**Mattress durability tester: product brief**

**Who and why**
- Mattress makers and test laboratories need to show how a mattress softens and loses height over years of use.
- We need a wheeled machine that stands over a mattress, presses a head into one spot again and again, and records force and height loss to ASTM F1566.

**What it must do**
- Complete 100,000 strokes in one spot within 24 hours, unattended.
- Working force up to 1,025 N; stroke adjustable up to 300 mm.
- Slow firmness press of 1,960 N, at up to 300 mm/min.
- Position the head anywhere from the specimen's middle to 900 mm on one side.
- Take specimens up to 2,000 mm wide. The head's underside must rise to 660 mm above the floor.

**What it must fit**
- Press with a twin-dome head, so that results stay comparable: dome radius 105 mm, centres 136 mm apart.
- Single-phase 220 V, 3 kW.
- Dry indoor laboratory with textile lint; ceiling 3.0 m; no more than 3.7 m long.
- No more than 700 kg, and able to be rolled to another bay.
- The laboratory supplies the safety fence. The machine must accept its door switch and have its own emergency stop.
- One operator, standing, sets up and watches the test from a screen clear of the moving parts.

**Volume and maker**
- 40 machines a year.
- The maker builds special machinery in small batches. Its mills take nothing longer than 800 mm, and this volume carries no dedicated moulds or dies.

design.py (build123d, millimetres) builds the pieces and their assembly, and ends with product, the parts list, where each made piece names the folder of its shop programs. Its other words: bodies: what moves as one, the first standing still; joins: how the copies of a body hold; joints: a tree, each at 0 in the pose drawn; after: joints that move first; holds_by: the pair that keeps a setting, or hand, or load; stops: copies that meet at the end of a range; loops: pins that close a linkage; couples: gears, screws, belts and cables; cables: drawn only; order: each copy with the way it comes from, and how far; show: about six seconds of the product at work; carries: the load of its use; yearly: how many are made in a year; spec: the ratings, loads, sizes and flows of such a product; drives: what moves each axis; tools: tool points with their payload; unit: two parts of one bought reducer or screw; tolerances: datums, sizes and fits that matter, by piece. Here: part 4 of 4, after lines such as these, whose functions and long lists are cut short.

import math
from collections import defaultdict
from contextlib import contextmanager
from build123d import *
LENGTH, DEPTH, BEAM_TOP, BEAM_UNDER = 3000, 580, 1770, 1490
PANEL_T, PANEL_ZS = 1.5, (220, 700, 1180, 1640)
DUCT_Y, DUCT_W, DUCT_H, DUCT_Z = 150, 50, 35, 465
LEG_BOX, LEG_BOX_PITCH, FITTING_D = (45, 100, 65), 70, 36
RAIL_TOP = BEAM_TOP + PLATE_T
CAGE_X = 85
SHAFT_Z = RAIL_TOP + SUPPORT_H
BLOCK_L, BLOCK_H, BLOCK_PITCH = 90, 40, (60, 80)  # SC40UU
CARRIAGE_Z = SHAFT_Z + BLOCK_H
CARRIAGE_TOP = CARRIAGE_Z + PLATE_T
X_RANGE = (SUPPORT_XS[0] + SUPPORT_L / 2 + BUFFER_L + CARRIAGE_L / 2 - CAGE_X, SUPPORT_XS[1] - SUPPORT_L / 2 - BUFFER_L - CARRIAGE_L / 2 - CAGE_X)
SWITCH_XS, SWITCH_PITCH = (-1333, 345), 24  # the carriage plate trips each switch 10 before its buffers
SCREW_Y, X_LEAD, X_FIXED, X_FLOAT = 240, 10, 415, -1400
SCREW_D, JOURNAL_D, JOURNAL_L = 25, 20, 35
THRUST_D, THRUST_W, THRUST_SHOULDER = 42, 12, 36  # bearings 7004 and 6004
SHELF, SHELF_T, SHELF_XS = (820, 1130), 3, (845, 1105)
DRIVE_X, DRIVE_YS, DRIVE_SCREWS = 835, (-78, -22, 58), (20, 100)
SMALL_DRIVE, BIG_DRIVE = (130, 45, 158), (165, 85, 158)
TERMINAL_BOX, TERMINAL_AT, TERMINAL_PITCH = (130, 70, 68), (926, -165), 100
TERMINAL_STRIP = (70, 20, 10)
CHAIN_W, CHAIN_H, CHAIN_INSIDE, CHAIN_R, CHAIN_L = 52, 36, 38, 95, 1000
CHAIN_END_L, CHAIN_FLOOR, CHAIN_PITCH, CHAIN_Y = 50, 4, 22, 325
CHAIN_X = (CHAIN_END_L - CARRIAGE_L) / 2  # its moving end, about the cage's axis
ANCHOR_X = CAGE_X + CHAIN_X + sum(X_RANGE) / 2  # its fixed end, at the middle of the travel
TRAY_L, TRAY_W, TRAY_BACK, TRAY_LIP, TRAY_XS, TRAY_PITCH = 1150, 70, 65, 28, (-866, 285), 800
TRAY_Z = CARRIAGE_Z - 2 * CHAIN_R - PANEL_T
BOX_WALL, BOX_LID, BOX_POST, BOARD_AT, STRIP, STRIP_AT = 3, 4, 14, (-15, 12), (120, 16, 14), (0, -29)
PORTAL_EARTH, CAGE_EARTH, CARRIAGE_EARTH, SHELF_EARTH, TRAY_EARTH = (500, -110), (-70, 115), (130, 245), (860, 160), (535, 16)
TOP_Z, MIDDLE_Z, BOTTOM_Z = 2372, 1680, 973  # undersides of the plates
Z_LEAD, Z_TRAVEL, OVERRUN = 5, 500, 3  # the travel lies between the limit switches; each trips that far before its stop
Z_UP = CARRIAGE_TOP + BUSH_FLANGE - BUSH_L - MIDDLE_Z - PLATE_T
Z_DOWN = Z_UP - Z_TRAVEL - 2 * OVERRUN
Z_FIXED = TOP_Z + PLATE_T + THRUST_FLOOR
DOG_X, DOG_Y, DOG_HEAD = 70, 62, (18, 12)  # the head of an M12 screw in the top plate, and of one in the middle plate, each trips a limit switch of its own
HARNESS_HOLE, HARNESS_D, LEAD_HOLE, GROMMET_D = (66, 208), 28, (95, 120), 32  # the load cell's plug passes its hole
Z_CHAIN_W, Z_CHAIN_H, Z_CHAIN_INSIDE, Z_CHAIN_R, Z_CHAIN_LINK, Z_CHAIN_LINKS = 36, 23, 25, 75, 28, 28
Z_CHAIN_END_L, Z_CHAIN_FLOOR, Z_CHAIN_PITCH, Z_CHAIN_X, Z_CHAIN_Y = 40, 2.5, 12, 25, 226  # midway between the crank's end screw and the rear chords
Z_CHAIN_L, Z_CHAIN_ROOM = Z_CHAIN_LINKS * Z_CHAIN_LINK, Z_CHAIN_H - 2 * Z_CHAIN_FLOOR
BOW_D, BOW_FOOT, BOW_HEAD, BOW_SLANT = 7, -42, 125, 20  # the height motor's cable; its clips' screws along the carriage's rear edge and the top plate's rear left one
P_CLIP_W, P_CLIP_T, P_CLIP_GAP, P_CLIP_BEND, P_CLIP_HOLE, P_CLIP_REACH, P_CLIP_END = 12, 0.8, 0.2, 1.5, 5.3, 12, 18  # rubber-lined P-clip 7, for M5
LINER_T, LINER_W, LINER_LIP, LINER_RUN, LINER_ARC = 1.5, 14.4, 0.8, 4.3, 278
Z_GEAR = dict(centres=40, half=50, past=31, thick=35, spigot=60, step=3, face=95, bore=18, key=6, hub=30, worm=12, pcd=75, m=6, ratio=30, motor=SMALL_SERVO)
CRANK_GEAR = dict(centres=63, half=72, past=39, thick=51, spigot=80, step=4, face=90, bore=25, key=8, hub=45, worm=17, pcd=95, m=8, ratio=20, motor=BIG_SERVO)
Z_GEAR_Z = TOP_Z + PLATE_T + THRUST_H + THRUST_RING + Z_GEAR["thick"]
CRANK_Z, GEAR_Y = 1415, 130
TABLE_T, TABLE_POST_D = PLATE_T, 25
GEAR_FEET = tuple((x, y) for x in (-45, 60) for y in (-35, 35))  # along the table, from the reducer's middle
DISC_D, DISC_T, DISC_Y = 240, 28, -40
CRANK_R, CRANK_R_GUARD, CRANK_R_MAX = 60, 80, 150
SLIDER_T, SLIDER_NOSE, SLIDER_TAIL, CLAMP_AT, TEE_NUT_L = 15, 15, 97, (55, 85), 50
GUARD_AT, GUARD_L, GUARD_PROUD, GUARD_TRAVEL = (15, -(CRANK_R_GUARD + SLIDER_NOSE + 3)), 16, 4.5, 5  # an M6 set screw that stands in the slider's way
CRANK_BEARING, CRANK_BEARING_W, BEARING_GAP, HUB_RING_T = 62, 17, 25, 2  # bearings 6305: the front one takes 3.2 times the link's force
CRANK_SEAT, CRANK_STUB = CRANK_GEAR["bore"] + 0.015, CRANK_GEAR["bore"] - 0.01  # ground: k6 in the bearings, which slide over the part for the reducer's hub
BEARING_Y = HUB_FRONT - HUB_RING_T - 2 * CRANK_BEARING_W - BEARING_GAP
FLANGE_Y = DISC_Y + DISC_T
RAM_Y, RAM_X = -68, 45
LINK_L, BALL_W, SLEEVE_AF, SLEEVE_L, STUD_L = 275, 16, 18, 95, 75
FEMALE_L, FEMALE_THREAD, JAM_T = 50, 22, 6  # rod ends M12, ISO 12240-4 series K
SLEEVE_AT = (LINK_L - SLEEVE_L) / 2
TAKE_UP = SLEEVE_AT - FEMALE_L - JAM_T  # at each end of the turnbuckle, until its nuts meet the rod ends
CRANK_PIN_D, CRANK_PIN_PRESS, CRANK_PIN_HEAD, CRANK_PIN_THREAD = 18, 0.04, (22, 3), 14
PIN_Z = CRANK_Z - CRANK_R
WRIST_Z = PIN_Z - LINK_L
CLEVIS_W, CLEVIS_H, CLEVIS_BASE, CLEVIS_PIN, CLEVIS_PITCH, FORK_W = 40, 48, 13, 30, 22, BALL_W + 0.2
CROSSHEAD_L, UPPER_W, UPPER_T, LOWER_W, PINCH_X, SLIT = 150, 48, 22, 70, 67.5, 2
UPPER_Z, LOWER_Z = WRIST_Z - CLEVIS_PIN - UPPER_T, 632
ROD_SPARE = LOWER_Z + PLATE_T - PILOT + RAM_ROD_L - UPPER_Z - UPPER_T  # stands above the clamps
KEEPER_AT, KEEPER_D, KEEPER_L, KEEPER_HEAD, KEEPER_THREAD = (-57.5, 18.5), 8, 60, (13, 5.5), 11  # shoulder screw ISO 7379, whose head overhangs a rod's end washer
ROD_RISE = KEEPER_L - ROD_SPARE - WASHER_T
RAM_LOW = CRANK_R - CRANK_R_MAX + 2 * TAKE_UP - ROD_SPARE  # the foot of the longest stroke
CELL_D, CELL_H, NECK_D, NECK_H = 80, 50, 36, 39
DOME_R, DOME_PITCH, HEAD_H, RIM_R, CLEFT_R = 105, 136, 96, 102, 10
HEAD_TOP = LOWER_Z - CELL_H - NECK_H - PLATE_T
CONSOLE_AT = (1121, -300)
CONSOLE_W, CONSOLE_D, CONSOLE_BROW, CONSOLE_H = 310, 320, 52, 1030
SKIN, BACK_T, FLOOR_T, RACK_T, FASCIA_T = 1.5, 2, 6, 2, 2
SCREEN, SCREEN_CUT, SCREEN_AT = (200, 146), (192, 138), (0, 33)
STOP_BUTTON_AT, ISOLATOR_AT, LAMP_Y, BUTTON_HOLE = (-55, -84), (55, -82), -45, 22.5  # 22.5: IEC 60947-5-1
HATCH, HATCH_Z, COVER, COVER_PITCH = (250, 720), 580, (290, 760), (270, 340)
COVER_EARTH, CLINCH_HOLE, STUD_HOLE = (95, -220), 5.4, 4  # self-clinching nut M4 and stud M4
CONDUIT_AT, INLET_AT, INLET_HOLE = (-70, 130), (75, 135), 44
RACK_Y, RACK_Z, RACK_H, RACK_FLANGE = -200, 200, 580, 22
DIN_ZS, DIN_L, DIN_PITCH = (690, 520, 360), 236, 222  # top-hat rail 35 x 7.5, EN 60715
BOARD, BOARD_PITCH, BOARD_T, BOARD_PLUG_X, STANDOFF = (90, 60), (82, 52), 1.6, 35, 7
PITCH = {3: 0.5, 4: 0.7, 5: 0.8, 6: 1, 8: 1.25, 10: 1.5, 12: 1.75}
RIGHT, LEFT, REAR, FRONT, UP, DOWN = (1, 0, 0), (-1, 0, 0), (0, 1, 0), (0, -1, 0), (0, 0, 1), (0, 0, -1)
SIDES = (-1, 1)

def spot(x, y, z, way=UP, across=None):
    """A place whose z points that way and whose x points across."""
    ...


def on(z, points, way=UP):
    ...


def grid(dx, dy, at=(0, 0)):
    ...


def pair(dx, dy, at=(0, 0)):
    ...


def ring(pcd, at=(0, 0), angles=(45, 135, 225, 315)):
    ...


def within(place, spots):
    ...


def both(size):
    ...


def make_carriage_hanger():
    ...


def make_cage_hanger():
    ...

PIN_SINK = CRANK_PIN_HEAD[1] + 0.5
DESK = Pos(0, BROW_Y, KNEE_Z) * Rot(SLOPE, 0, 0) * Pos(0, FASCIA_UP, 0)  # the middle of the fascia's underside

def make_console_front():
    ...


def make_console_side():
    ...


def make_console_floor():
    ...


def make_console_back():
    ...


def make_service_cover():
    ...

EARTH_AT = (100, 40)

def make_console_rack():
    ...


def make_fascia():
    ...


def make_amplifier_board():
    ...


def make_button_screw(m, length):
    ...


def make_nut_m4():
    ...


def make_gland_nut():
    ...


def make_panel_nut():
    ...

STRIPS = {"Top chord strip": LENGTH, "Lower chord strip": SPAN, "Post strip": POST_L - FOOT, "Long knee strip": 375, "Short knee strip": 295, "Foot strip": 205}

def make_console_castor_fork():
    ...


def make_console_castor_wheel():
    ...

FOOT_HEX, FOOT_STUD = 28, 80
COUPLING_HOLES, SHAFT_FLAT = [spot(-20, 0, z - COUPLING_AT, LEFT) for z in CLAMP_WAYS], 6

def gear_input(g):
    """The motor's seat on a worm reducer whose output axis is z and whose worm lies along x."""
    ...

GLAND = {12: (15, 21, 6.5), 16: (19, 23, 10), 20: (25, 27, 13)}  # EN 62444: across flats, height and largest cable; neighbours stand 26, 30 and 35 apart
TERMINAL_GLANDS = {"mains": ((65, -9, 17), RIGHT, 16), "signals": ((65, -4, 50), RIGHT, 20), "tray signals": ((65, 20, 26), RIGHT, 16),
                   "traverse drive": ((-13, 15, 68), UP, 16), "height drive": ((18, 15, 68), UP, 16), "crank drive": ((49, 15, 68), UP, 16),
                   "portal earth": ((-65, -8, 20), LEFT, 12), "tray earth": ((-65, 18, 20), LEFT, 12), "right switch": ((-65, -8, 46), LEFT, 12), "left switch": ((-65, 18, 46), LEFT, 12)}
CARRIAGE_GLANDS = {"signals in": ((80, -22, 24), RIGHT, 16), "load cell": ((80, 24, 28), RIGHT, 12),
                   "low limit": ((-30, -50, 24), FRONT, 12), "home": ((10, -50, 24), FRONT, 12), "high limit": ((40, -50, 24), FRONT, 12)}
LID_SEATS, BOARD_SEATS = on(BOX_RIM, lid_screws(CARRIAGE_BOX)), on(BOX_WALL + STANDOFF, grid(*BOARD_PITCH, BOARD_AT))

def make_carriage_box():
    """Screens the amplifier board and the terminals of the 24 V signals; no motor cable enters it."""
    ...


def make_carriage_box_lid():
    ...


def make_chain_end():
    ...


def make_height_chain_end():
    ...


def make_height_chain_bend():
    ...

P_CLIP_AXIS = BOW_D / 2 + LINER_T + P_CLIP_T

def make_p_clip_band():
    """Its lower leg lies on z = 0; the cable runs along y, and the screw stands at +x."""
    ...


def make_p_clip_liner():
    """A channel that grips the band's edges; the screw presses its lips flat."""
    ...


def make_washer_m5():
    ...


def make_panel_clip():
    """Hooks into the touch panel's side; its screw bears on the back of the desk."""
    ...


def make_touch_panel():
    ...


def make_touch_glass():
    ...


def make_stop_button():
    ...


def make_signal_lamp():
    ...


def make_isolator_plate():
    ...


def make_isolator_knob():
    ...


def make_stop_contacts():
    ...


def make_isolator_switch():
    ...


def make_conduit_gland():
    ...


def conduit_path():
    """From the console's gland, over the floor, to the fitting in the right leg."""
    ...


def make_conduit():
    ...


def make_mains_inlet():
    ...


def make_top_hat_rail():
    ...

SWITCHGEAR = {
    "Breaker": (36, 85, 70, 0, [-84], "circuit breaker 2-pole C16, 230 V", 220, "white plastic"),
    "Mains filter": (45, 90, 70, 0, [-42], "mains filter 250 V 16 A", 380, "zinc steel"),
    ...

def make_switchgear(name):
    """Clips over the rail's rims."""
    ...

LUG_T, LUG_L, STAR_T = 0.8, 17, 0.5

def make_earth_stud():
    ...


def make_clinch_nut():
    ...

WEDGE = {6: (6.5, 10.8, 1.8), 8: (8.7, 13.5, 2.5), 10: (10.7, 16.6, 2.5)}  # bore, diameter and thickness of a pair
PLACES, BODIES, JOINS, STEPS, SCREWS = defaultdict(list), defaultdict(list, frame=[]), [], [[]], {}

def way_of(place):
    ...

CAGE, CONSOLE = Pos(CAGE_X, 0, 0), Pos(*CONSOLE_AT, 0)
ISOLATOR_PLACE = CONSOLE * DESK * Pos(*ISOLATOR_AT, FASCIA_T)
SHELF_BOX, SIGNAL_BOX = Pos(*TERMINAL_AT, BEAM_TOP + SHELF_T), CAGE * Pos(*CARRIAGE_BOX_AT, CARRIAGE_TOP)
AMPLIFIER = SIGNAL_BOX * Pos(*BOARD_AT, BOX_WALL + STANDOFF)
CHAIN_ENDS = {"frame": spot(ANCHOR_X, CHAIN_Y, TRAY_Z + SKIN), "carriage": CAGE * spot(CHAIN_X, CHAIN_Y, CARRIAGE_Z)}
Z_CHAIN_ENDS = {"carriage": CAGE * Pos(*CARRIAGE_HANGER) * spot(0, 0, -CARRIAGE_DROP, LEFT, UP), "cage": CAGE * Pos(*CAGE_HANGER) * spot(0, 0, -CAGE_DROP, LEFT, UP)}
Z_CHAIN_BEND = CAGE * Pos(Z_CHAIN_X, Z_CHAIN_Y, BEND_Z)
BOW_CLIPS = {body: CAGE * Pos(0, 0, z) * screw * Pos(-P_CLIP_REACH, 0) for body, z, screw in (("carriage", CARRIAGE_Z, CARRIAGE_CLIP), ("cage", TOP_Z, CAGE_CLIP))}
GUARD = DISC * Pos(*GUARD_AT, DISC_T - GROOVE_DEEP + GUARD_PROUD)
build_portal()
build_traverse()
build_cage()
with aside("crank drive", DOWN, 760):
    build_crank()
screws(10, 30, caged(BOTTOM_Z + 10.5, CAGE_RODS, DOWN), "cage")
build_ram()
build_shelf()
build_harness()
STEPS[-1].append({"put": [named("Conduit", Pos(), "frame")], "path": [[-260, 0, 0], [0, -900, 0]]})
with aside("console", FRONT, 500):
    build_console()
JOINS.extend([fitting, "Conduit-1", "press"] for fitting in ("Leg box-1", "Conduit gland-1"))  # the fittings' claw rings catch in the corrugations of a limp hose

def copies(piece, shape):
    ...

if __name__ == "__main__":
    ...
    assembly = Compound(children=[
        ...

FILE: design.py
        *copies("Chain fixed end", make_chain_end()),  # Chain fixed end
        *copies("Chain moving end", make_chain_end()),  # Chain moving end
        *copies("Carriage hanger", make_carriage_hanger()),  # Carriage hanger
        *copies("Cage hanger", make_cage_hanger()),  # Cage hanger
        *copies("Height chain fixed end", make_height_chain_end()),  # Height chain fixed end
        *copies("Height chain bend", make_height_chain_bend()),  # Height chain bend
        *copies("Height chain moving end", make_height_chain_end()),  # Height chain moving end
        *copies("P-clip band", make_p_clip_band()),  # P-clip band
        *copies("P-clip liner", make_p_clip_liner()),  # P-clip liner
        *copies("Washer M5", make_washer_m5()),  # Washer M5
        *copies("Button screw M4x12", make_button_screw(4, 12)),  # Button screw M4x12
        *copies("Carriage box", make_carriage_box()),  # Carriage box
        *copies("Amplifier board", make_amplifier_board()),  # Amplifier board
        *copies("Button screw M3x6", make_button_screw(3, 6)),  # Button screw M3x6
        *copies("Carriage box lid", make_carriage_box_lid()),  # Carriage box lid
        *copies("Conduit", make_conduit()),  # Conduit
        *copies("Console floor", make_console_floor()),  # Console floor
        *copies("Console side", make_console_side()),  # Console side
        *copies("Console rack", make_console_rack()),  # Console rack
        *copies("Clinch nut", make_clinch_nut()),  # Clinch nut
        *copies("Earth stud", make_earth_stud()),  # Earth stud
        *copies("Console front", make_console_front()),  # Console front
        *copies("Console back", make_console_back()),  # Console back
        *copies("Console castor fork", make_console_castor_fork()),  # Console castor fork
        *copies("Console castor wheel", make_console_castor_wheel()),  # Console castor wheel
        *copies("Button screw M6x8", make_button_screw(6, 8)),  # Button screw M6x8
        *copies("Fascia", make_fascia()),  # Fascia
        *copies("Nut M4", make_nut_m4()),  # Nut M4
        *copies("Touch panel", make_touch_panel()),  # Touch panel
        *copies("Touch glass", make_touch_glass()),  # Touch glass
        *copies("Panel clip", make_panel_clip()),  # Panel clip
        *copies("Stop button", make_stop_button()),  # Stop button
        *copies("Isolator plate", make_isolator_plate()),  # Isolator plate
        *copies("Isolator knob", make_isolator_knob()),  # Isolator knob
        *copies("Stop contacts", make_stop_contacts()),  # Stop contacts
        *copies("Isolator switch", make_isolator_switch()),  # Isolator switch
        *copies("Signal lamp", make_signal_lamp()),  # Signal lamp
        *copies("Panel nut", make_panel_nut()),  # Panel nut
        *copies("Conduit gland", make_conduit_gland()),  # Conduit gland
        *copies("Gland nut", make_gland_nut()),  # Gland nut
        *copies("Mains inlet", make_mains_inlet()),  # Mains inlet
        *copies("Top hat rail", make_top_hat_rail()),  # Top hat rail
        *copies("Power supply", make_switchgear("Power supply")),  # Power supply
        *copies("Safety relay", make_switchgear("Safety relay")),  # Safety relay
        *copies("Contactor", make_switchgear("Contactor")),  # Contactor
        *copies("Mains filter", make_switchgear("Mains filter")),  # Mains filter
        *copies("Breaker", make_switchgear("Breaker")),  # Breaker
        *copies("Button screw M4x6", make_button_screw(4, 6)),  # Button screw M4x6
        *copies("Terminal row", make_switchgear("Terminal row")),  # Terminal row
        *copies("Controller", make_switchgear("Controller")),  # Controller
        *copies("Service cover", make_service_cover()),  # Service cover
    ])

# ---------------------------------------------------------------- product

ALLOY, PROFILE, SHEET, SHAFTING = "aluminium 6061-T6", "aluminium 6063-T6", "steel DC01", "hardened shaft steel"
SILVER, GREY, CONSOLE_GREY = "anodised aluminium", "#8b8c88 paint", "#a6a9a6 paint"
MADE = {
    (PROFILE, SILVER): ["Post", "Top chord", "Lower chord", "Chord spacer", "Cross member", "Leg rail", "Knee brace", "Foot brace"],
    ("mild steel S235", "black paint"): ["Base plate"],
    (SHEET, GREY): ["Left panel", "Right panel", "Cable tray"],
    (SHEET, CONSOLE_GREY): ["Console front", "Console side", "Console floor", "Console back", "Console rack", "Service cover"],
    ("aluminium 5052-H32", SILVER): ["Drive shelf", "Chain arm", "Carriage hanger", "Cage hanger"],
    ("aluminium 5052-H32", "black paint"): ["Fascia"],
    (ALLOY, SILVER): ["Left rail plate", "Right rail plate", "Drive housing", "End block", "Bearing cap", "Nut bracket", "Carriage plate", "Top plate", "Middle plate", "Bottom plate",
                      "Drive table", "Thrust housing", "Thrust ring", "Bearing cartridge", "Upper crosshead", "Lower crosshead", "Head plate", "Head neck"],
    (SHAFTING, "chrome"): ["Traverse shaft", "Guide rod", "Ram rod"],
    ("steel C45", "chrome"): ["Cage rod", "Table post", "Trip rod"],
    ("steel C45", "nickel steel"): ["Crank disc", "Crank slider", "Clevis", "Link sleeve", "Trip collar"],
    ("steel C45", "blackened steel"): ["Crank shaft", "Tee nut", "Inner spacer", "End washer"],
    ("alloy steel 42CrMo4", "blackened steel"): ["Wrist pin", "Crank pin"],
    ("acetal (POM)", "#dcd8c8 plastic"): ["Ram head"],
    ("FR4", "green"): ["Amplifier board"],
}


def thread(m, start, end, male=False, pitch=None, **hand):
    return {"male": male, "d": m, "pitch": pitch or PITCH[m], **hand, "from": list(start), "to": list(end)}


def threads(m, spots, depth):
    return [thread(m, s.position, (s * Pos(0, 0, -depth)).position) for s in spots]


def bought(name, grams, finish="zinc steel", material="steel", tapped=()):
    return {"bought": name, "grams": grams, "finish": finish, "material": material, **({"threads": list(tapped)} if tapped else {})}


def gear_threads(g):
    return threads(g["m"], on(-g["thick"], ring(g["pcd"]), DOWN), 2.5 * g["m"]) + threads(g["motor"]["m"], within(gear_input(g), on(0, ring(g["motor"]["pcd"]))), 12)


def box_threads(pitch):
    return threads(4, on(0, pair(pitch, 0), DOWN), 12)


ORIGIN = (0, 0, 0)
JOURNAL_THREAD = [thread(JOURNAL_D, (0, 0, JOURNAL_L), (0, 0, 2 * THRUST_W - 2), True, 1)]
BARREL_THREAD, BARREL_NUT = [thread(22, ORIGIN, (0, 0, -16), True, 1)], [thread(22, ORIGIN, (0, 0, -16), pitch=1)]
DRIVE_THREADS = threads(4, on(0, [(x, 0) for x in DRIVE_SCREWS], DOWN), 10)
X_MOTOR = "AC servo motor 400 W 220 V, 1.27 N m, 3000 rpm, 60 flange, with encoder and 24 V brake"
Z_MOTOR = "AC servo motor 200 W 220 V, 0.64 N m, 3000 rpm, 60 flange, with encoder and 24 V brake"
CRANK_MOTOR = "brushless DC motor 2000 W 310 V, 6.4 N m, 3000 rpm, 100 flange, with encoder and 24 V brake"
Z_REDUCER_NAME, CRANK_REDUCER_NAME = "worm reducer size 40, 30:1, 45 N m", "worm reducer size 63, 20:1, 135 N m"
X_SCREW, Z_SCREW = "ball screw and nut 25 x 10, thread 1815 long, 29 kN", "ball screw and nut 25 x 5, thread 696 long, 16.9 kN"
CASTOR, CONSOLE_CASTOR = "swivel castor with brake, 63 x 28 PU, plate 70 x 70, 120 kg", "light swivel castor 50 x 20, braked, 40 kg"
THRUST, CRANK_BALLS = "angular contact ball bearing 7004, 20 x 42 x 12", "sealed ball bearing 6305-2RS C3, 25 x 62 x 17, static 11.6 kN"
LEFT_EYE, RIGHT_EYE = (f"female rod end M12, {hand}-hand, with sealed self-aligning roller bearing, bore 12, dynamic 10.2 kN, static 6.6 kN" for hand in ("left", "right"))
EYE_THREAD = (12, (0, 0, -FEMALE_L), (0, 0, FEMALE_THREAD - FEMALE_L))
CHAIN = f"energy chain 25 x {CHAIN_INSIDE}, bend radius {CHAIN_R}, {CHAIN_L} long, with separators and two end links"
Z_CHAIN = f"energy chain {Z_CHAIN_ROOM:g} x {Z_CHAIN_INSIDE}, R{Z_CHAIN_R}, {Z_CHAIN_L} long, with a separator and two end links"
P_CLIP = f"P-clip {BOW_D} mm, band {P_CLIP_W} wide, rubber-lined steel, M5"
TOUCH, ISOLATOR = "touch panel 7 inch, 24 V 6 W, with USB port", "isolator handle, red on yellow, plate 64 x 64"
BOUGHT = {
    "Slot nut M8": bought("T-slot nut for profile, slot 8, M8, drop-in with ball, steel", 12.6, tapped=[thread(8, (0, 0, 1.2), (0, 0, -6.4))]),
    "Slot nut M6": bought("T-slot nut for profile, slot 8, M6, drop-in with ball, steel", 13.8, tapped=[thread(6, (0, 0, 1.2), (0, 0, -6.4))]),
    "Nut M4": {"bought": "ISO4032 M4"},
    "Jam nut": {"bought": "ISO4035 M12"},
    "Earth screw": {"bought": "ISO7380 M4x10"},
    "Earth washer": bought("serrated lock washer M4, DIN 6798 A", 0.15),
    "Earth lug": bought("ring terminal M4, 2.5 mm2, for the earth wire", 1.5, "tin", "copper"),
    "Earth stud": {"bought": "STUD M4x10"},
    "Clinch nut": {"bought": "CLINCH M4"},
    "Circlip": {**bought("shaft circlip DIN 471 12 x 1, groove 11.5 x 1.1", 0.5, "blackened steel", "spring steel"), "flexible": True},
    **{f"Wedge washer M{m}": bought(f"wedge-lock washer pair M{m}, {bore} x {d} x {t}", round(0.006 * (d * d - bore * bore) * t, 1)) for m, (bore, d, t) in WEDGE.items()},
    "Lead grommet": bought("push-in cable grommet 32 x 8 x 20, slit", 22, "black rubber", "rubber"),
    "Harness grommet": bought("push-in cable grommet 28 x 22 x 20", 8, "black rubber", "rubber"),
    "Dowel": {"bought": "ISO2338 8x20"},
    "Link stud": {"bought": f"ROD M12x{STUD_L}"},
    "Left-hand stud": bought(f"threaded rod M12 x {STUD_L}, left-hand, DIN 976", 55, tapped=[thread(12, ORIGIN, (0, 0, -STUD_L), True, hand="left")]),
    "Left-hand nut": {"bought": "ISO4035 M12 LH"},

    "Keeper screw": bought(f"shoulder screw {KEEPER_D} x {KEEPER_L}, M6, ISO 7379, 12.9", 39, "blackened steel", tapped=[thread(6, ORIGIN, (0, 0, -KEEPER_THREAD), True)]),
    "Stroke guard": bought(f"set screw M6 x {GUARD_L}, self-locking, with nylon patch", 2.6, "blackened steel", tapped=[thread(6, ORIGIN, (0, 0, -GUARD_L), True)]),
    "Pin washer": bought("thick washer 6.4 x 17 x 3, DIN 7349", 4.6),
    "Hub ring": bought("support ring 25 x 35 x 2, steel, DIN 988", 7, "bright steel"),
    "Bearing shim": bought("shim ring 36 x 41.8, steel, 0.8 to 1.4 thick in steps of 0.05", 3, "bright steel"),
    "Chain fixed end": bought(CHAIN, 40, "black plastic", "PA6-GF30"),
    "Chain moving end": bought(CHAIN, 40, "black plastic", "PA6-GF30"),
    "Height chain fixed end": bought(Z_CHAIN, 16, "black plastic", "PA6-GF30"),
    "Height chain bend": bought(Z_CHAIN, 100, "black plastic", "PA6-GF30"),
    "Height chain moving end": bought(Z_CHAIN, 16, "black plastic", "PA6-GF30"),
    "P-clip band": bought(P_CLIP, 4.7),
    "P-clip liner": bought(P_CLIP, 0.8, "black rubber", "rubber"),
    "Washer M5": {"bought": "ISO7089 M5"},
    "Castor fork": bought(CASTOR, 420),
    "Castor wheel": bought(CASTOR, 150, "dark grey rubber", "polyurethane"),
    "Console castor fork": bought(CONSOLE_CASTOR, 220, "blackened steel"),
    "Console castor wheel": bought(CONSOLE_CASTOR, 33, "grey rubber", "rubber"),
    "Levelling foot": bought("machine foot M12 x 80, steel base 60, 600 kg", 260, tapped=[thread(12, (0, 0, FOOT_HEX), (0, 0, FOOT_HEX + FOOT_STUD), True)]),
    "Leg box": bought("junction box 100 x 65 x 45 with conduit fitting, terminals, and interlock socket with blind cap", 260, "dark grey plastic", "ABS", box_threads(LEG_BOX_PITCH)),
    "Terminal box": bought("terminal box 130 x 70 x 68 with terminals and cable glands", 480, "#b4b5ae paint", "steel", box_threads(TERMINAL_PITCH)),
    "Carriage box": bought("die-cast aluminium box 160 x 100 x 50 with terminal strip, board pillars and EMC cable glands", 520, "aluminium", "aluminium", threads(4, LID_SEATS, 12) + threads(3, BOARD_SEATS, STANDOFF)),
    "Carriage box lid": bought("lid of die-cast aluminium box 160 x 100", 170, "aluminium", "aluminium"),
    "Wiring duct": bought("slotted cable trunking 50 x 35 with lid, self-adhesive", 420, "#a9b6c0 plastic", "PVC"),
    "Limit switch": bought("inductive proximity switch 40 x 40, 24 V, range 20 on all metals", 170, "dark grey plastic", "PBT", threads(5, on(0, pair(0, SWITCH_PITCH), DOWN), 14)),
    "Proximity switch": bought("inductive proximity switch 18 x 18, 24 V, range 5", 40, "dark grey plastic", "ABS"),
    "Flanged bush": bought("linear ball bush 30 x 45 x 123, long, flanged, 2490 N", 720, "ground steel", "bearing steel"),
    "Bush block": bought("linear ball bearing block SC40UU, 2160 N", 1590, "aluminium", "aluminium", threads(10, on(0, grid(*BLOCK_PITCH)), 25)),
    "Shaft support": bought("shaft support SK40", 500, "aluminium", "aluminium", [thread(8, (0, SLIT / 2, 87), (0, 30, 87))]),
    "Buffer": bought("buffer ring 39 x 58 x 15, polyurethane", 25, "black rubber", "rubber"),
    "Traverse screw": bought(X_SCREW, 6600, "bright steel", "bearing steel", JOURNAL_THREAD),
    "Traverse nut": bought(X_SCREW, 550, "grey steel", "bearing steel"),
    "Height screw": bought(Z_SCREW, 2700, "bright steel", "bearing steel", JOURNAL_THREAD),
    "Height nut": bought(Z_SCREW, 368, "grey steel", "bearing steel"),
    "Thrust inner ring": bought(THRUST, 24, "ground steel", "bearing steel"),
    "Thrust outer ring": bought(THRUST, 44, "ground steel", "bearing steel"),
    "Tail inner ring": {"bought": "BEARING 6004"},
    "Tail outer ring": {"bought": "BEARING 6004"},
    "Crank inner ring": bought(CRANK_BALLS, 70, "ground steel", "bearing steel"),
    "Crank outer ring": bought(CRANK_BALLS, 160, "ground steel", "bearing steel"),
    "Bearing nut": bought("self-locking slotted nut M20 x 1, 32 x 8", 28, "blackened steel", tapped=[thread(JOURNAL_D, ORIGIN, (0, 0, 8), pitch=1)]),
    "Coupling": bought("jaw coupling 40 x 48, bores 14, 10 N m", 140, "aluminium", "aluminium", threads(5, COUPLING_HOLES, 13)),
    "Set screw": {"bought": "ISO4026 M5x10"},
    "Traverse motor": bought(X_MOTOR, 1350, "#3a3838 paint", "aluminium"),
    "Traverse rotor": bought(X_MOTOR, 450, "bright steel"),
    "Height motor": bought(Z_MOTOR, 1000, "#3a3838 paint", "aluminium"),
    "Height rotor": bought(Z_MOTOR, 350, "bright steel"),
    "Crank motor": bought(CRANK_MOTOR, 4700, "#3a3838 paint", "aluminium"),
    "Crank rotor": bought(CRANK_MOTOR, 1800, "bright steel"),
    "Height reducer": bought(Z_REDUCER_NAME, 1400, "#aaa69c paint", "aluminium", gear_threads(Z_GEAR)),
    "Height wheel": bought(Z_REDUCER_NAME, 550, "bright steel"),
    "Height worm": bought(Z_REDUCER_NAME, 400, "bright steel"),
    "Crank reducer": bought(CRANK_REDUCER_NAME, 3600, "#56585c paint", "aluminium", gear_threads(CRANK_GEAR) + threads(8, [spot(CRANK_GEAR["half"], -x, y, RIGHT) for x, y in GEAR_FEET], 16)),
    "Crank wheel": bought(CRANK_REDUCER_NAME, 1700, "bright steel"),
    "Crank worm": bought(CRANK_REDUCER_NAME, 900, "bright steel"),
    "Height key": bought("parallel key 6 x 6 x 40, DIN 6885 A", 11, "bright steel"),
    "Crank key": bought("parallel key 8 x 7 x 63, DIN 6885 A", 27, "bright steel"),
    "Wrist eye": bought(LEFT_EYE, 81, tapped=[thread(*EYE_THREAD, hand="left")]),
    "Wrist ball": bought(LEFT_EYE, 26, "chrome", "bearing steel"),
    "Crank eye": bought(RIGHT_EYE, 81, tapped=[thread(*EYE_THREAD)]),
    "Crank ball": bought(RIGHT_EYE, 26, "chrome", "bearing steel"),
    "Load cell": bought("tension and compression load cell 300 kg, safe overload 150%, 2 mV/V, 350 ohm, M12", 1300, "#8e968c paint", tapped=threads(12, [spot(0, 0, CELL_H), spot(0, 0, 0, DOWN)], 19)),
    "Cage socket": bought("circular connector socket, 12 poles, M22, with backshell", 110, "black plastic", "PA6", [thread(22, (0, 0, 1 - TABLE_T), (0, 0, -TABLE_T - 16), True, 1)]),
    "Cage plug": bought("circular connector plug, 12 poles, keyed, M22 ring", 60, "black plastic", "PA6", BARREL_NUT),
    "Servo drive": bought("servo drive 400 W, 220 V single phase, 2.8 A, 8.4 A peak", 900, "#2c2c2e plastic", "PC-ABS V0", DRIVE_THREADS),
    "Crank drive": bought("brushless motor speed controller 2000 W, 220 V single phase, 11 A, 30 A peak, with chopper and built-in 100 W regeneration resistor", 2000, "#48494b plastic", "PC-ABS V0", DRIVE_THREADS),
    "Touch panel": bought(TOUCH, 520, "black plastic", "PC-ABS V0"),
    "Panel clip": bought("panel mounting clip with M4 pressure screw", 6),
    "Touch glass": bought(TOUCH, 60, "#66676a plastic", "glass"),
    "Stop button": bought("emergency stop button 22 mm, 30 mm head, twist release", 35, "red plastic", "PA6", BARREL_THREAD),
    "Stop contacts": bought("contact block, 2 NC, 24 V 3 A, with M22 collar", 40, "dark grey plastic", "PA6", BARREL_NUT),
    "Isolator plate": bought(ISOLATOR, 30, "#f0b030 plastic", "PC", BARREL_THREAD),
    "Isolator knob": bought(ISOLATOR, 20, "red plastic", "PC"),
    "Isolator switch": bought("isolator switch 2-pole 32 A 230 V, with M22 collar", 170, "dark grey plastic", "PA6", BARREL_NUT),
    "Signal lamp": bought("signal lamp and buzzer 22 mm, 24 V 0.5 W", 25, "#7a2424 plastic", "PC", BARREL_THREAD),
    "Panel nut": bought("panel nut M22 x 1", 3, "black plastic", "PA6", [thread(22, ORIGIN, (0, 0, 5), pitch=1)]),
    "Conduit gland": bought("conduit gland M40 x 1.5, for 28.5 mm conduit", 45, "black plastic", "PA6", [thread(40, ORIGIN, (0, 0, -14), True, 1.5)]),
    "Conduit": bought("corrugated conduit 28.5 x 23, cut to length", 260, "black plastic", "PA6"),
    "Gland nut": bought("gland lock nut M40 x 1.5", 8, "black plastic", "PA6", [thread(40, ORIGIN, (0, 0, 7), pitch=1.5)]),
    "Mains inlet": bought("mains inlet IEC 60309, 2P+E, 16 A 230 V", 110, "blue plastic", "PA6"),
    "Top hat rail": bought("top-hat rail 35 x 7.5 x 236, EN 60715", 80),
    **{name: bought(f"slot cover strip, clip-in, slot 8, {length} long", round(0.018 * length), "black plastic", "PVC") for name, length in STRIPS.items()},
    **{name: bought(row[5] + ", with rail clip", row[6], row[7], "PC-ABS V0") for name, row in SWITCHGEAR.items()},
    **{name: {"bought": size} for name, size in SCREWS.items()},
}


def cable(d, *legs, finish="black rubber"):
    """Each leg is a body and its (point, direction) pairs."""
    return {"d": d, "finish": finish, "through": [[body, list(point), list(way)] for body, *stops in legs for point, way in stops]}


def lead(d, *stops, finish="grey rubber"):
    """A wire behind the console's back, given about the console."""
    return cable(d, ("frame", *[((CONSOLE_AT[0] + x, CONSOLE_AT[1] + y, z), way) for (x, y, z), way in stops]), finish=finish)


def terminal(name, end, dx=0, k=0):
    """The top (1) or bottom (-1) terminals of rail-mounted gear."""
    _, height, _, rail, xs = SWITCHGEAR[name][:5]
    return xs[k] + dx, RACK_Y + 30, DIN_ZS[rail] + end * height / 2


def under_desk(at, depth, dx=0):
    return tuple((DESK * Pos(at[0] + dx, at[1], -depth)).position)


def on_shelf(x):
    """A terminal in the terminal box."""
    return tuple((SHELF_BOX * Pos(x, 0, BOX_WALL + TERMINAL_STRIP[2])).position)


def on_strip(x):
    """A terminal in the carriage box."""
    return tuple((SIGNAL_BOX * Pos(x, STRIP_AT[1], BOX_WALL + STRIP[2])).position)


def board_plug(side):
    """The amplifier's plug for the controller (-1) or the load cell (1)."""
    return tuple((AMPLIFIER * Pos(side * BOARD_PLUG_X, 14.5, 9)).position)


def from_box(name, end):
    """Up from a terminal, and out through a gland of its box."""
    box, (at, way, m) = (SHELF_BOX, TERMINAL_GLANDS[name]) if name in TERMINAL_GLANDS else (SIGNAL_BOX, CARRIAGE_GLANDS[name])
    return [(end, tuple(Vector(UP) + Vector(way))), *[(tuple((box * spot(*at, way) * Pos(0, 0, z)).position), way) for z in (-BOX_WALL, GLAND[m][1])]]


def into_box(name, end):
    return [(point, tuple(-Vector(way))) for point, way in reversed(from_box(name, end))]


def through_conduit(side):
    """Points beside the conduit's middle, about the console, and on into the leg box."""
    path = conduit_path()
    stops = [(path @ (k / 30) + (path % (k / 30)).cross(Vector(UP)).normalized() * side - CONSOLE.position, path % (k / 30)) for k in range(31)]
    return [*((tuple(point), tuple(way)) for point, way in stops), ((LENGTH / 2 + PANEL_T - CONSOLE_AT[0], *tuple(stops[-1][0])[1:]), RIGHT)]


def in_chain(lane=0):
    """The legs of the energy chain's run: along the tray, round the bend and back to the carriage."""
    y, (low, high) = CHAIN_Y + lane, [end.position.Z + CHAIN_H / 2 for end in CHAIN_ENDS.values()]
    return (("frame", ((ANCHOR_X - CHAIN_END_L / 2, y, low), LEFT), ((LOOP_X, y, low), LEFT), ((LOOP_X - CHAIN_R, y, low + CHAIN_R), UP), ((LOOP_X, y, high), RIGHT)),
            ("carriage", ((CAGE_X + CHAIN_X - CHAIN_END_L / 2, y, high), RIGHT)))


def tray_cable(d, lane, start, *onward, finish="black rubber"):
    """Lies in the trays and runs through the energy chain, tied at both its ends."""
    y = CHAIN_Y + lane
    return cable(d, ("frame", *start, ((700, y, TRAY_FLOOR), LEFT), ((ANCHOR_X + 120, y, TRAY_FLOOR), LEFT), ((ANCHOR_X + CHAIN_END_L / 2, y, TRAY_FLOOR + 8), LEFT)), *in_chain(lane),
                 ("carriage", ((CAGE_X + CHAIN_X + CHAIN_END_L, y, CHAIN_OUT), RIGHT)), *onward, finish=finish)


def through_carriage(dx, dy):
    """Down through the harness grommet, and between the rear shaft and the screw toward the height chain."""
    x, y = CAGE_X + HARNESS_HOLE[0] + dx, HARNESS_HOLE[1] + dy
    return [((x, y, CARRIAGE_TOP + 4), DOWN), ((x, y, CARRIAGE_Z), DOWN), ((x + 15, y + 2, SHAFT_Z - 15), (0.4, 0.15, -1))]


def in_height_chain(lane=0, out=0):
    """The legs of the height chain's run, that far to the rear of its middle and outside it: down from the carriage, round the bend and up to the cage."""
    ends = [[(tuple((end * Pos(s * along, lane, Z_CHAIN_H / 2 + s * out)).position), (0, 0, s)) for along in both(Z_CHAIN_END_L)] for s, end in zip(SIDES, Z_CHAIN_ENDS.values())]
    bend = [Z_CHAIN_BEND * Rot(0, angle, 0) * spot(Z_CHAIN_R + out, lane, 0, DOWN) for angle in range(0, 181, 45)]
    return ("carriage", *ends[0]), ("chain bend", *[(tuple(place.position), way_of(place)) for place in bend]), ("cage", *ends[1])


def height_chain_runs():
    carriage, bend, cage = in_height_chain()
    return [cable(Z_CHAIN_H, (a[0], a[-1]), b[:2], finish="black plastic") for a, b in ((carriage, bend), (bend, cage))]


def through_clip(body):
    return [(tuple((BOW_CLIPS[body] * Pos(0, y, P_CLIP_AXIS)).position), way_of(BOW_CLIPS[body] * spot(0, 0, 0, REAR))) for y in both(LINER_W)]


RACK_LUG = (EARTH_AT[0], RACK_Y + 3, RACK_Z + EARTH_AT[1] - LUG_L)
CARRIAGE_LUG = (CAGE_X + CARRIAGE_EARTH[0] - LUG_L, CARRIAGE_EARTH[1], CARRIAGE_TOP + 3)
INTO_DESK, OUT_OF_DESK = way_of(DESK), way_of(DESK * Rot(180, 0, 0))
TRAY_FLOOR, PLUG_Z, SMALL_PLUG_X = TRAY_Z + SKIN + 6, BEAM_TOP + SHELF_T + SMALL_DRIVE[2] + 8, DRIVE_X + SMALL_DRIVE[0] + 14
LOOP_X = (ANCHOR_X + CAGE_X + CHAIN_X - CHAIN_END_L - CHAIN_L + math.pi * CHAIN_R) / 2  # the chain's bend, which rolls half as far as the carriage
CHAIN_OUT = CARRIAGE_Z + CHAIN_H / 2
PORTAL_LUG, SHELF_LUG = (PORTAL_EARTH[0] + LUG_L, PORTAL_EARTH[1], RAIL_TOP + 3), (SHELF_EARTH[0] - LUG_L, SHELF_EARTH[1], BEAM_TOP + SHELF_T + 3)
TRAY_LUGS = [(x + TRAY_EARTH[0] + LUG_L, DEPTH / 2 + TRAY_W + 3, TRAY_Z + TRAY_EARTH[1]) for x in TRAY_XS]

# Supply rails
#   220 V 16 A: inlet > isolator > breaker > filter > two contactors in series > terminal row > mains cable (3 x 2.5 mm2) in conduit and trunk > terminal box > the three drives (15 A in all).
#   24 V 5 A, with its own fuse and current limit: power supply, fed from the breaker > safety relay and PLC, through which touch panel and lamp;
#     and by terminal row and screened signal cable (25 cores) the switches and the amplifier board.
#   24 V 1.5 A for the brakes: power supply > a contact of the safety relay > terminal row > signal cable > each drive's brake output.
#   10 V 24 mA: amplifier board > load cell bridge > the board's shunt.
# Motors, each with its encoder and brake in one screened hybrid cable that runs unbroken from its drive
#   traverse: Servo drive-1 (8.4 A peak), 4 x 0.75 mm2, along the beam.
#   height: Servo drive-2 (4.2 A peak), 4 x 0.75 mm2, tray > energy chain > clip on the carriage > bow beside the guide rods > clip on the top plate.
#   crank: Crank drive (30 A peak), 4 x 2.5 mm2, tray > energy chain > through the carriage > height chain. The drive's resistor takes what the mattress gives back on each upstroke.
# PLC inputs: two traverse switches by the terminal box; low limit, high limit and home switch by the carriage box; the turn counter by the cage socket and carriage box.
# Load cell: screened lead > cage plug > height chain, behind its separator > amplifier board in the carriage box; from there as 0 to 10 V > energy chain, behind a separator > terminal box > signal cable > PLC.
#   The amplifier's zero is trimmed to 1 V, and stands only while the bridge's current flows. Over 2200 N, or under 0.3 V as with a broken lead, the PLC stops the crank and lets the cage only rise.
# Stop circuit, two channels: safety relay > stop button > terminal row > signal cable > the leg box's fence socket > terminal row > safety relay, reset from the screen.
#   Its contacts cut both contactors' coils, the drives' torque-off inputs and the brakes' 24 V. The contactors' mirror contacts lie in its reset loop.
# Earth: inlet > rack stud > terminal row > the cover's stud, and by the mains cable the terminal box; from there > portal lug > shelf stud > both trays' studs,
#   and by the energy chain > carriage lug > height chain > cage lug.
CABLES = [
    *[cable(d, ("frame", ((1519, DUCT_Y + dy, DUCT_Z), UP), ((1519, DUCT_Y + dy, 1755), UP), ((1465, DUCT_Y + dy, 1795), LEFT), ((1250, 60 + dy, 1795), (-1, -0.8, 0)), ((1120, dy - 125, 1812 + dy), (-1, -0.8, 0)), *into_box(name, on_shelf(x))))
      for d, dy, name, x in ((9.5, -8, "mains", 28), (11, 8, "signals", 12))],  # trunk
    *[cable(d, ("frame", *from_box(name, on_shelf(at)), ((x, -145, 1940), (0, 0.3, 1)), (((x + to) / 2, (y - 145) / 2, top), REAR), ((to, y, PLUG_Z), DOWN)), finish="grey rubber")
      for d, name, at, x, to, y, top in ((7, "traverse drive", -10, 918, 935, DRIVE_YS[0], 1970), (7, "height drive", -3, 948, 940, DRIVE_YS[1], 1976), (9, "crank drive", 4, 975, 965, DRIVE_YS[2], 1982))],  # supply, command, torque-off and brake supply of each drive
    cable(8, ("frame", ((SMALL_PLUG_X, DRIVE_YS[0], 1806), RIGHT), ((1100, 20, 1785), REAR), ((1000, 215, 1785), (-1, 0.5, 0)), ((700, 325, 1830), LEFT), ((604, 285, SHAFT_Z), FRONT)), finish="orange rubber"),  # traverse motor
    cable(CHAIN_H, *in_chain(), finish="black plastic"),
    tray_cable(12, 4, (((982, DRIVE_YS[2], PLUG_Z), (0.6, 0, 1)), ((1045, 85, 1920), (0.5, 0.3, -1)), ((1060, 150, 1820), (0, 1, -0.4)), ((960, 325, 1775), (-1, 0.2, -0.4))),
               ("carriage", ((90, 325, 1945), (1, -0.2, 0.2)), ((148, 255, 1972), FRONT), *through_carriage(-4, 0)), *in_height_chain(-3.5),
               ("cage", ((34, 211, 1703), (-0.1, -1, 1)), ((31, 183, 1714), (-0.1, -1, 0)), ((29, 155, 1702), (-0.1, -1, -1)), ((28, 144, 1674), DOWN), ((83, GEAR_Y, 1615), RIGHT))),  # crank motor
    tray_cable(BOW_D, 14.5, (((SMALL_PLUG_X, DRIVE_YS[1], 1845), RIGHT), ((1090, 150, 1820), (0, 1, -0.4)), ((985, 338, 1778), (-1, 0.2, -0.4))),
               ("carriage", ((15, 318, 1845), (1, -0.6, 0)), *through_clip("carriage"), ((-75, 305, 2020), (-1, -0.2, -0.3))),
               ("cage", *through_clip("cage"), ((0, 100, 2425), UP), ((-45, 75, Z_GEAR_Z), (-1, -0.9, 0)), ((-83, 5, Z_GEAR_Z), FRONT))),  # height motor: between its two clips a bow, still slack at the top stop, which folds above the carriage
    tray_cable(8, -14, (*from_box("tray signals", on_shelf(20)), ((1120, -40, 1805), REAR), ((1120, 200, 1790), REAR), ((1000, 309, 1762), (-1, 0.1, -0.4))),
               ("carriage", ((50, 308, 1922), (1, -0.2, 0)), ((112, 250, 1922), FRONT), *into_box("signals in", on_strip(54))), finish="grey rubber"),
    tray_cable(4, -5, (*from_box("tray earth", on_shelf(-27)), ((812, -110, 1778), REAR), ((812, 250, 1778), REAR), ((775, 318, 1765), (-1, 0.2, -0.6))),
               ("carriage", ((30, 320, 1915), RIGHT), ((80, 275, 1913), FRONT), (CARRIAGE_LUG, RIGHT)), finish="green rubber"),
    cable(6, ("carriage", *from_box("load cell", board_plug(1)), ((135, 240, 1950), (1, -0.5, 0)), *through_carriage(6, 4.5)), *in_height_chain(9),
          ("cage", ((62, 220, 1703), (1, -0.6, 0)), ((160, 182, 1665), (1, -0.2, -0.3)), ((215, 124, 1600), DOWN), ((215, 124, 1530), DOWN),
           ((205, 145, 1434), DOWN))),  # load cell and counter, in pairs screened singly; tied to a cage rod above the cage socket
    cable(4, ("carriage", (on_strip(-52), UP), (board_plug(-1), DOWN)), finish="grey rubber"),  # the amplifier's supply and output
    cable(4, ("carriage", (CARRIAGE_LUG, LEFT), ((168, 208, 1935), (-1, -0.6, 0.2)), *through_carriage(2, -7.5)), *in_height_chain(-10, 5.5),
          ("cage", ((20, 198, 1694), (-0.4, -1, 0)), ((15, 155, 1672), FRONT), ((CAGE_X + CAGE_EARTH[0], CAGE_EARTH[1] + LUG_L, MIDDLE_Z - 3), FRONT)), finish="green rubber"),
    cable(4, ("frame", *from_box("portal earth", on_shelf(-32)), ((700, -160, 1796), LEFT), (PORTAL_LUG, LEFT)), finish="green rubber"),
    cable(4, ("frame", (PORTAL_LUG, RIGHT), ((680, 30, 1786), (1, 1, 0)), (SHELF_LUG, RIGHT)), finish="green rubber"),
    cable(4, ("frame", (SHELF_LUG, LEFT), ((826, 190, 1778), REAR), ((870, 295, 1778), (0.4, 1, 0)), ((880, 352, 1738), (0, 1, -1)), (TRAY_LUGS[1], LEFT)), finish="green rubber"),
    cable(4, ("frame", (TRAY_LUGS[1], RIGHT), ((852, 370, 1716), REAR), ((820, 378, 1716), LEFT), ((700, 363, 1712), LEFT), (TRAY_LUGS[0], LEFT)), finish="green rubber"),
    cable(7, ("cage", ((205, 145, 1252), DOWN), ((205, 150, 1090), DOWN), ((180, 120, 1000), DOWN), ((180, 120, 960), DOWN)),
          ("ram", ((235, -95, 690), (-0.1, -0.35, -1)), ((195, -85, 608), (-1, 0.45, -0.4)), ((144, RAM_Y, 599), LEFT))),  # load cell
    cable(4, ("cage", ((25, 34, 1352), REAR), ((50, 52, 1348), RIGHT), ((185, 52, 1348), RIGHT), ((194, 85, 1352), REAR), ((197, 130, 1385), REAR))),  # turn counter
    cable(4, ("carriage", ((235, 112.5, 1919), REAR), ((190, 150, 1916), LEFT), ((85, 147, 1926), LEFT), ((5, 128, 1932), LEFT), *into_box("home", on_strip(10)))),  # height switches
    cable(4, ("carriage", ((-34, DOG_Y, 1919), LEFT), ((-60, 95, 1922), REAR), *into_box("low limit", on_strip(-30)))),
    cable(4, ("carriage", ((204, DOG_Y, 1881), RIGHT), ((215, 95, 1884), (-0.3, 1, 0)), ((165, 170, 1882), (-0.3, 1, 0)), ((158, 194, 1874), REAR), ((158, 204, 1887), UP), ((158, 204, 1915), UP),
              ((125, 165, 1934), (-1, -0.3, 0)), ((30, 140, 1934), LEFT), *into_box("high limit", on_strip(40)))),
    cable(4, ("frame", ((SWITCH_XS[1], 33, 1810), REAR), ((420, 70, 1794), RIGHT), ((560, 20, 1794), (1, -1, 0)), *into_box("right switch", on_shelf(-22)))),  # traverse switches
    cable(4, ("frame", ((SWITCH_XS[0], 33, 1810), REAR), ((-1322, 90, 1794), REAR), ((-1316, 200, 1794), (1, 1, 0)), ((-1290, 250, 1785), (0.5, 1, -0.4)), ((-1250, 284, 1773), RIGHT), ((200, 284, 1773), RIGHT),
              ((310, 295, 1774), RIGHT), ((740, 295, 1774), RIGHT), ((800, 270, 1780), FRONT), ((800, -100, 1780), FRONT), *into_box("left switch", on_shelf(-17)))),
    lead(9, ((INLET_AT[0], -21, INLET_AT[1]), FRONT), ((125, -70, 220), UP), ((125, -110, 740), UP), (under_desk(ISOLATOR_AT, 64, 12), INTO_DESK)),  # 220 V
    lead(9, (under_desk(ISOLATOR_AT, 64, -12), OUT_OF_DESK), ((0, -185, 800), LEFT), (terminal("Breaker", 1), DOWN)),
    lead(7, (terminal("Breaker", -1), DOWN), (terminal("Mains filter", -1, 8), UP)),
    lead(7, (terminal("Mains filter", 1, -8), UP), (terminal("Contactor", 1), DOWN)),
    lead(7, (terminal("Contactor", -1, -8), DOWN), ((5, -125, 625), REAR), ((25, -95, 690), UP), ((45, -125, 755), FRONT), (terminal("Contactor", 1, k=1), DOWN)),
    lead(7, (terminal("Contactor", -1, -8, 1), DOWN), ((44, -170, 470), DOWN), (terminal("Terminal row", 1, 55), DOWN)),
    *[lead(d, (terminal("Terminal row", -1, dx), DOWN), ((dx, -150, 260), DOWN), ((CONDUIT_AT[0] + side, -60, CONDUIT_AT[1]), REAR), *through_conduit(side))
      for d, dx, side in ((11, -35, -5), (9.5, 55, 5.8))],  # signal cable and mains cable
    lead(5, (terminal("Breaker", -1, -11), DOWN), ((-40, -140, 598), RIGHT), ((40, -145, 598), RIGHT), (terminal("Power supply", 1, -8), DOWN)),
    lead(4, (terminal("Power supply", -1, -12), DOWN), ((35, -150, 448), LEFT), (terminal("Controller", -1, 50), UP)),  # 24 V
    lead(4, (terminal("Power supply", -1), DOWN), ((40, -150, 425), LEFT), (terminal("Terminal row", 1, -20), DOWN)),
    lead(4, (terminal("Power supply", -1, 12), DOWN), ((115, -170, 480), UP), ((112, -170, 590), UP), (terminal("Safety relay", -1, 4), UP)),
    lead(4, (terminal("Safety relay", 1, -5), UP), ((10, -140, 815), LEFT), (under_desk(STOP_BUTTON_AT, 47, 7), INTO_DESK)),  # both channels, to the stop button
    lead(4, (under_desk(STOP_BUTTON_AT, 47, -7), OUT_OF_DESK), ((-120, -175, 800), (-0.3, 0.3, -1)), ((-128, -170, 480), DOWN), ((-70, -150, 420), RIGHT), (terminal("Terminal row", 1, -5), DOWN)),  # on to the fence socket
    lead(6, (terminal("Terminal row", 1, 15), UP), ((70, -185, 420), RIGHT), ((130, -180, 480), UP), ((128, -175, 590), UP), (terminal("Safety relay", -1, 8), UP)),  # back from it; brake supply and torque-off
    lead(4, (terminal("Safety relay", -1, -8), DOWN), (terminal("Contactor", -1, 4, 1), UP)),  # coils and mirror contacts
    lead(4, (terminal("Safety relay", -1, -4), DOWN), ((50, -184, 618), LEFT), (terminal("Contactor", -1, 12), UP)),
    lead(4, (terminal("Safety relay", -1), DOWN), ((50, -184, 600), LEFT), (terminal("Controller", 1, 50), DOWN)),  # reset and state
    lead(6, (under_desk(SCREEN_AT, 33), OUT_OF_DESK), ((-115, -130, 800), DOWN), ((-115, -140, 630), DOWN), (terminal("Controller", 1, -40), DOWN)),
    *[lead(2, ((dx, LAMP_Y, CONSOLE_H - 16), DOWN), ((dx - 125, -70, 800), DOWN), ((dx - 110, -100, 620), DOWN), (terminal("Controller", 1, dx - 15), DOWN), finish=colour)
      for dx, colour in ((-3, "red rubber"), (3, "blue rubber"))],
    lead(8, (terminal("Controller", -1, -15), DOWN), (terminal("Terminal row", 1, -50), DOWN)),  # switches and commands
    lead(5, (terminal("Controller", -1, -50), DOWN), (terminal("Terminal row", 1, -85), DOWN)),  # force signal
    lead(4, ((INLET_AT[0] + 12, -21, INLET_AT[1]), FRONT), ((EARTH_AT[0], RACK_Y + 30, 165), FRONT), (RACK_LUG, UP), finish="green rubber"),
    lead(4, (RACK_LUG, DOWN), ((105, -165, 215), UP), ((100, -170, 270), UP), (terminal("Terminal row", -1, 78), UP), finish="green rubber"),
    lead(4, (terminal("Terminal row", -1, 88), DOWN), ((110, -130, 280), (0, 1, -0.3)), ((110, -60, 420), (0, 0.5, 1)), ((COVER_EARTH[0], -3, HATCH_Z + COVER_EARTH[1] + LUG_L), DOWN), finish="green rubber"),
    *height_chain_runs(),
]

# However link and rods are set, the stroke goes from 0 to 160, where the slider meets the stroke guard. For longer strokes the turnbuckle is closed until its nuts meet the rod ends,
# the rods are let down on to their end washers, and only then is the guard screwed in. So set, the crank turns at every stroke from 0 to 300.
CLOSED, SUNK = 360 * TAKE_UP / PITCH[12], 360 * GUARD_TRAVEL / PITCH[6]
AS_SET = {"stroke": 0, "rod clamp": 0, "turnbuckle": 0, "link foot": 0}
LONG_STROKES = {"rod clamp": ROD_SPARE, "turnbuckle": CLOSED, "link foot": -CLOSED, "stroke guard": SUNK}

product = {
    "name": "Cornell mattress durability tester",
    "yearly": 40,
    "pieces": {**{name: {"folder": name.lower().replace(" ", "_"), "material": material, "finish": finish} for (material, finish), names in MADE.items() for name in names}, **BOUGHT},
    "bodies": dict(BODIES),
    "joins": JOINS,
    "joints": [
        {"name": "traverse", "type": "slide", "on": "frame", "moves": "carriage", "at": [CAGE_X, 0, SHAFT_Z], "axis": RIGHT, "range": X_RANGE},
        {"name": "traverse screw", "type": "hinge", "on": "frame", "moves": "traverse screw", "at": [X_FIXED, SCREW_Y, SHAFT_Z], "axis": RIGHT},
        {"name": "height", "type": "slide", "on": "carriage", "moves": "cage", "at": [CAGE_X, 0, CARRIAGE_Z], "axis": UP, "range": [Z_DOWN, Z_UP]},
        {"name": "chain bend", "type": "slide", "on": "carriage", "moves": "chain bend", "at": list(Z_CHAIN_BEND.position), "axis": UP, "range": [Z_DOWN / 2, Z_UP / 2]},
        {"name": "height screw", "type": "hinge", "on": "cage", "moves": "height screw", "at": [CAGE_X, 0, Z_FIXED], "axis": UP},
        {"name": "height rotor", "type": "hinge", "on": "cage", "moves": "height rotor", "at": [CAGE_X, -Z_GEAR["centres"], Z_GEAR_Z], "axis": RIGHT},
        {"name": "crank", "type": "hinge", "on": "cage", "moves": "crank", "at": [CAGE_X, BEARING_Y, CRANK_Z], "axis": REAR, "after": AS_SET},
        {"name": "crank rotor", "type": "hinge", "on": "cage", "moves": "crank rotor", "at": [CAGE_X + CRANK_GEAR["centres"], GEAR_Y, CRANK_Z], "axis": UP},
        {"name": "stroke guard", "type": "screw", "on": "crank", "moves": "stroke guard", "at": list(GUARD.position), "axis": REAR, "pitch": PITCH[6], "range": [0, SUNK]},
        {"name": "stroke", "type": "slide", "on": "crank", "moves": "slider", "at": [CAGE_X, DISC_Y, PIN_Z], "axis": DOWN, "range": [-CRANK_R, CRANK_R_MAX - CRANK_R],
         "after": {"crank": 0, **LONG_STROKES}, "holds_by": ["Tee nut-1", "Crank disc-1"]},
        {"name": "crank pin", "type": "hinge", "on": "slider", "moves": "link", "at": [CAGE_X, RAM_Y, PIN_Z], "axis": REAR},

        {"name": "turnbuckle", "type": "screw", "on": "link", "moves": "turnbuckle", "at": [CAGE_X, RAM_Y, PIN_Z - SLEEVE_AT], "axis": UP, "pitch": PITCH[12], "range": [0, CLOSED],
         "after": {"crank": 0, "stroke": 0, "rod clamp": 0}, "holds_by": [BODIES["turnbuckle"][1], "Link stud-1"]},
        {"name": "link foot", "type": "screw", "on": "turnbuckle", "moves": "link foot", "at": [CAGE_X, RAM_Y, WRIST_Z + SLEEVE_AT], "axis": UP, "pitch": -PITCH[12], "range": [-CLOSED, 0],
         "after": {"crank": 0, "stroke": 0, "rod clamp": 0}, "holds_by": ["Left-hand nut-1", "Left-hand stud-1"]},
        {"name": "ram", "type": "slide", "on": "cage", "moves": "ram", "at": [CAGE_X, RAM_Y, BOTTOM_Z], "axis": UP, "range": [RAM_LOW, RAM_LOW + 2 * CRANK_R_MAX],
         "after": {**LONG_STROKES, "stroke": CRANK_R_MAX - CRANK_R}},
        {"name": "rod clamp", "type": "slide", "on": "ram", "moves": "crosshead", "at": [CAGE_X, RAM_Y, UPPER_Z], "axis": UP, "range": [-ROD_RISE, ROD_SPARE],
         "after": {"crank": 0, "stroke": 0, "turnbuckle": 0, "link foot": 0}, "holds_by": ["Upper crosshead-1", "Ram rod-1"]},
        {"name": "isolator", "type": "hinge", "on": "frame", "moves": "isolator knob", "at": list(ISOLATOR_PLACE.position), "axis": way_of(ISOLATOR_PLACE), "range": [0, 90],
         "holds_by": ["Isolator knob-1", "Isolator plate-1"]},
    ],
    "loops": [{"between": ["link foot", "crosshead"], "at": [CAGE_X, RAM_Y + y, WRIST_Z], "axis": REAR} for y in both(FORK_W)],  # the wrist pin, at each cheek of the clevis
    "couples": [
        {"follows": "traverse screw", "drive": "traverse", "ratio": -360 / X_LEAD, "between": ["Traverse screw-1", "Traverse nut-1"], "unit": True},
        {"follows": "height screw", "drive": "height", "ratio": 360 / Z_LEAD, "between": ["Height screw-1", "Height nut-1"], "unit": True},
        {"follows": "height rotor", "drive": "height screw", "ratio": Z_GEAR["ratio"], "between": ["Height worm-1", "Height wheel-1"], "unit": True},
        {"follows": "chain bend", "drive": "height", "ratio": 0.5, "between": ["Height chain bend-1", "Height chain moving end-1"], "cable": True},
        {"follows": "crank rotor", "drive": "crank", "ratio": CRANK_GEAR["ratio"], "between": ["Crank worm-1", "Crank wheel-1"], "unit": True},
    ],
    "stops": [
        {"joint": "traverse", "at": X_RANGE[0], "between": ["Bush block-1", "Buffer-1"]},
        {"joint": "traverse", "at": X_RANGE[1], "between": ["Bush block-3", "Buffer-3"]},
        {"joint": "height", "at": Z_DOWN, "between": ["Thrust housing-1", "Height nut-1"]},
        {"joint": "height", "at": Z_UP, "between": ["Middle plate-1", "Flanged bush-1"]},
        {"joint": "stroke", "at": CRANK_R_MAX - CRANK_R, "between": ["Tee nut-1", "Screw M5x8-1"]},
        {"joint": "stroke", "at": -CRANK_R, "between": ["Tee nut-1", "Screw M5x8-2"]},
        {"joint": "rod clamp", "at": -ROD_RISE, "between": ["End washer-2", "Keeper screw-1"]},
        {"joint": "rod clamp", "at": ROD_SPARE, "between": ["End washer-2", "Upper crosshead-1"]},
    ],
    # Traverse: 1.27 N m on a lead of 10 at 90%.
    # Height: 0.64 N m, 30:1 at 60%, lead 5. Its drive's torque limit is set, against the load cell, to 2.2 kN. With the cage's weight the head then presses 3.2 kN at most:
    # under the cell's safe 4.4 kN, the 3.8 kN that the front crank bearing allows, and the 3.4 kN that would lift a leg.
    # Crank: 6.4 N m, 20:1 at 80%; 150 strokes a minute, and 100 where the stroke is over 150.
    "drives": [
        {"joint": "traverse", "by": ["Traverse motor-1", "Traverse rotor-1"], "rated": 700, "peak": 2100, "speed": 50, "brake": True},
        {"joint": "height", "by": ["Height motor-1", "Height rotor-1"], "rated": 2200, "peak": 2200, "speed": 5, "brake": True},
        {"joint": "crank", "by": ["Crank motor-1", "Crank rotor-1"], "rated": 100, "peak": 240, "speed": 900, "brake": True},
    ],
    "tools": [{"on": "Ram head-1", "at": [CAGE_X, RAM_Y, HEAD_TOP - HEAD_H], "payload_kg": 105}],
    "carries": [{"on": ["Ram head-1"], "newtons": 1960, "way": UP}],  # 200 kgf in the firmness test, with the crank parked at the bottom
    "cables": CABLES,
    "order": STEPS[0],
    "show": [
        {"move": {"traverse": -500}, "seconds": 1.2},
        {"move": {"height": -220}, "seconds": 1},
        {"move": {"crank": 1800, **AS_SET}, "seconds": 3, "steady": True},
        {"move": {"height": Z_UP - 10}, "seconds": 1},
        {"move": {"traverse": 0, "height": 0}, "seconds": 1},
    ],
    "tolerances": {
        "Crank pin": {"features": [{"at": [(CRANK_PIN_D + CRANK_PIN_PRESS) / 2, 0, (SLIDER_T - PIN_SINK) / 2], "size": [-0.007, 0.011], "ra": 0.8}]},  # 18 u7
        "Crank shaft": {"features": [{"at": [CRANK_SEAT / 2, 0, BEARING_Y - FLANGE_Y + CRANK_BEARING_W / 2], "size": "h6"}]},  # 25 k6
    },
    "spec": {"grams": 600000, "volts": 220, "watts": 3000},
}
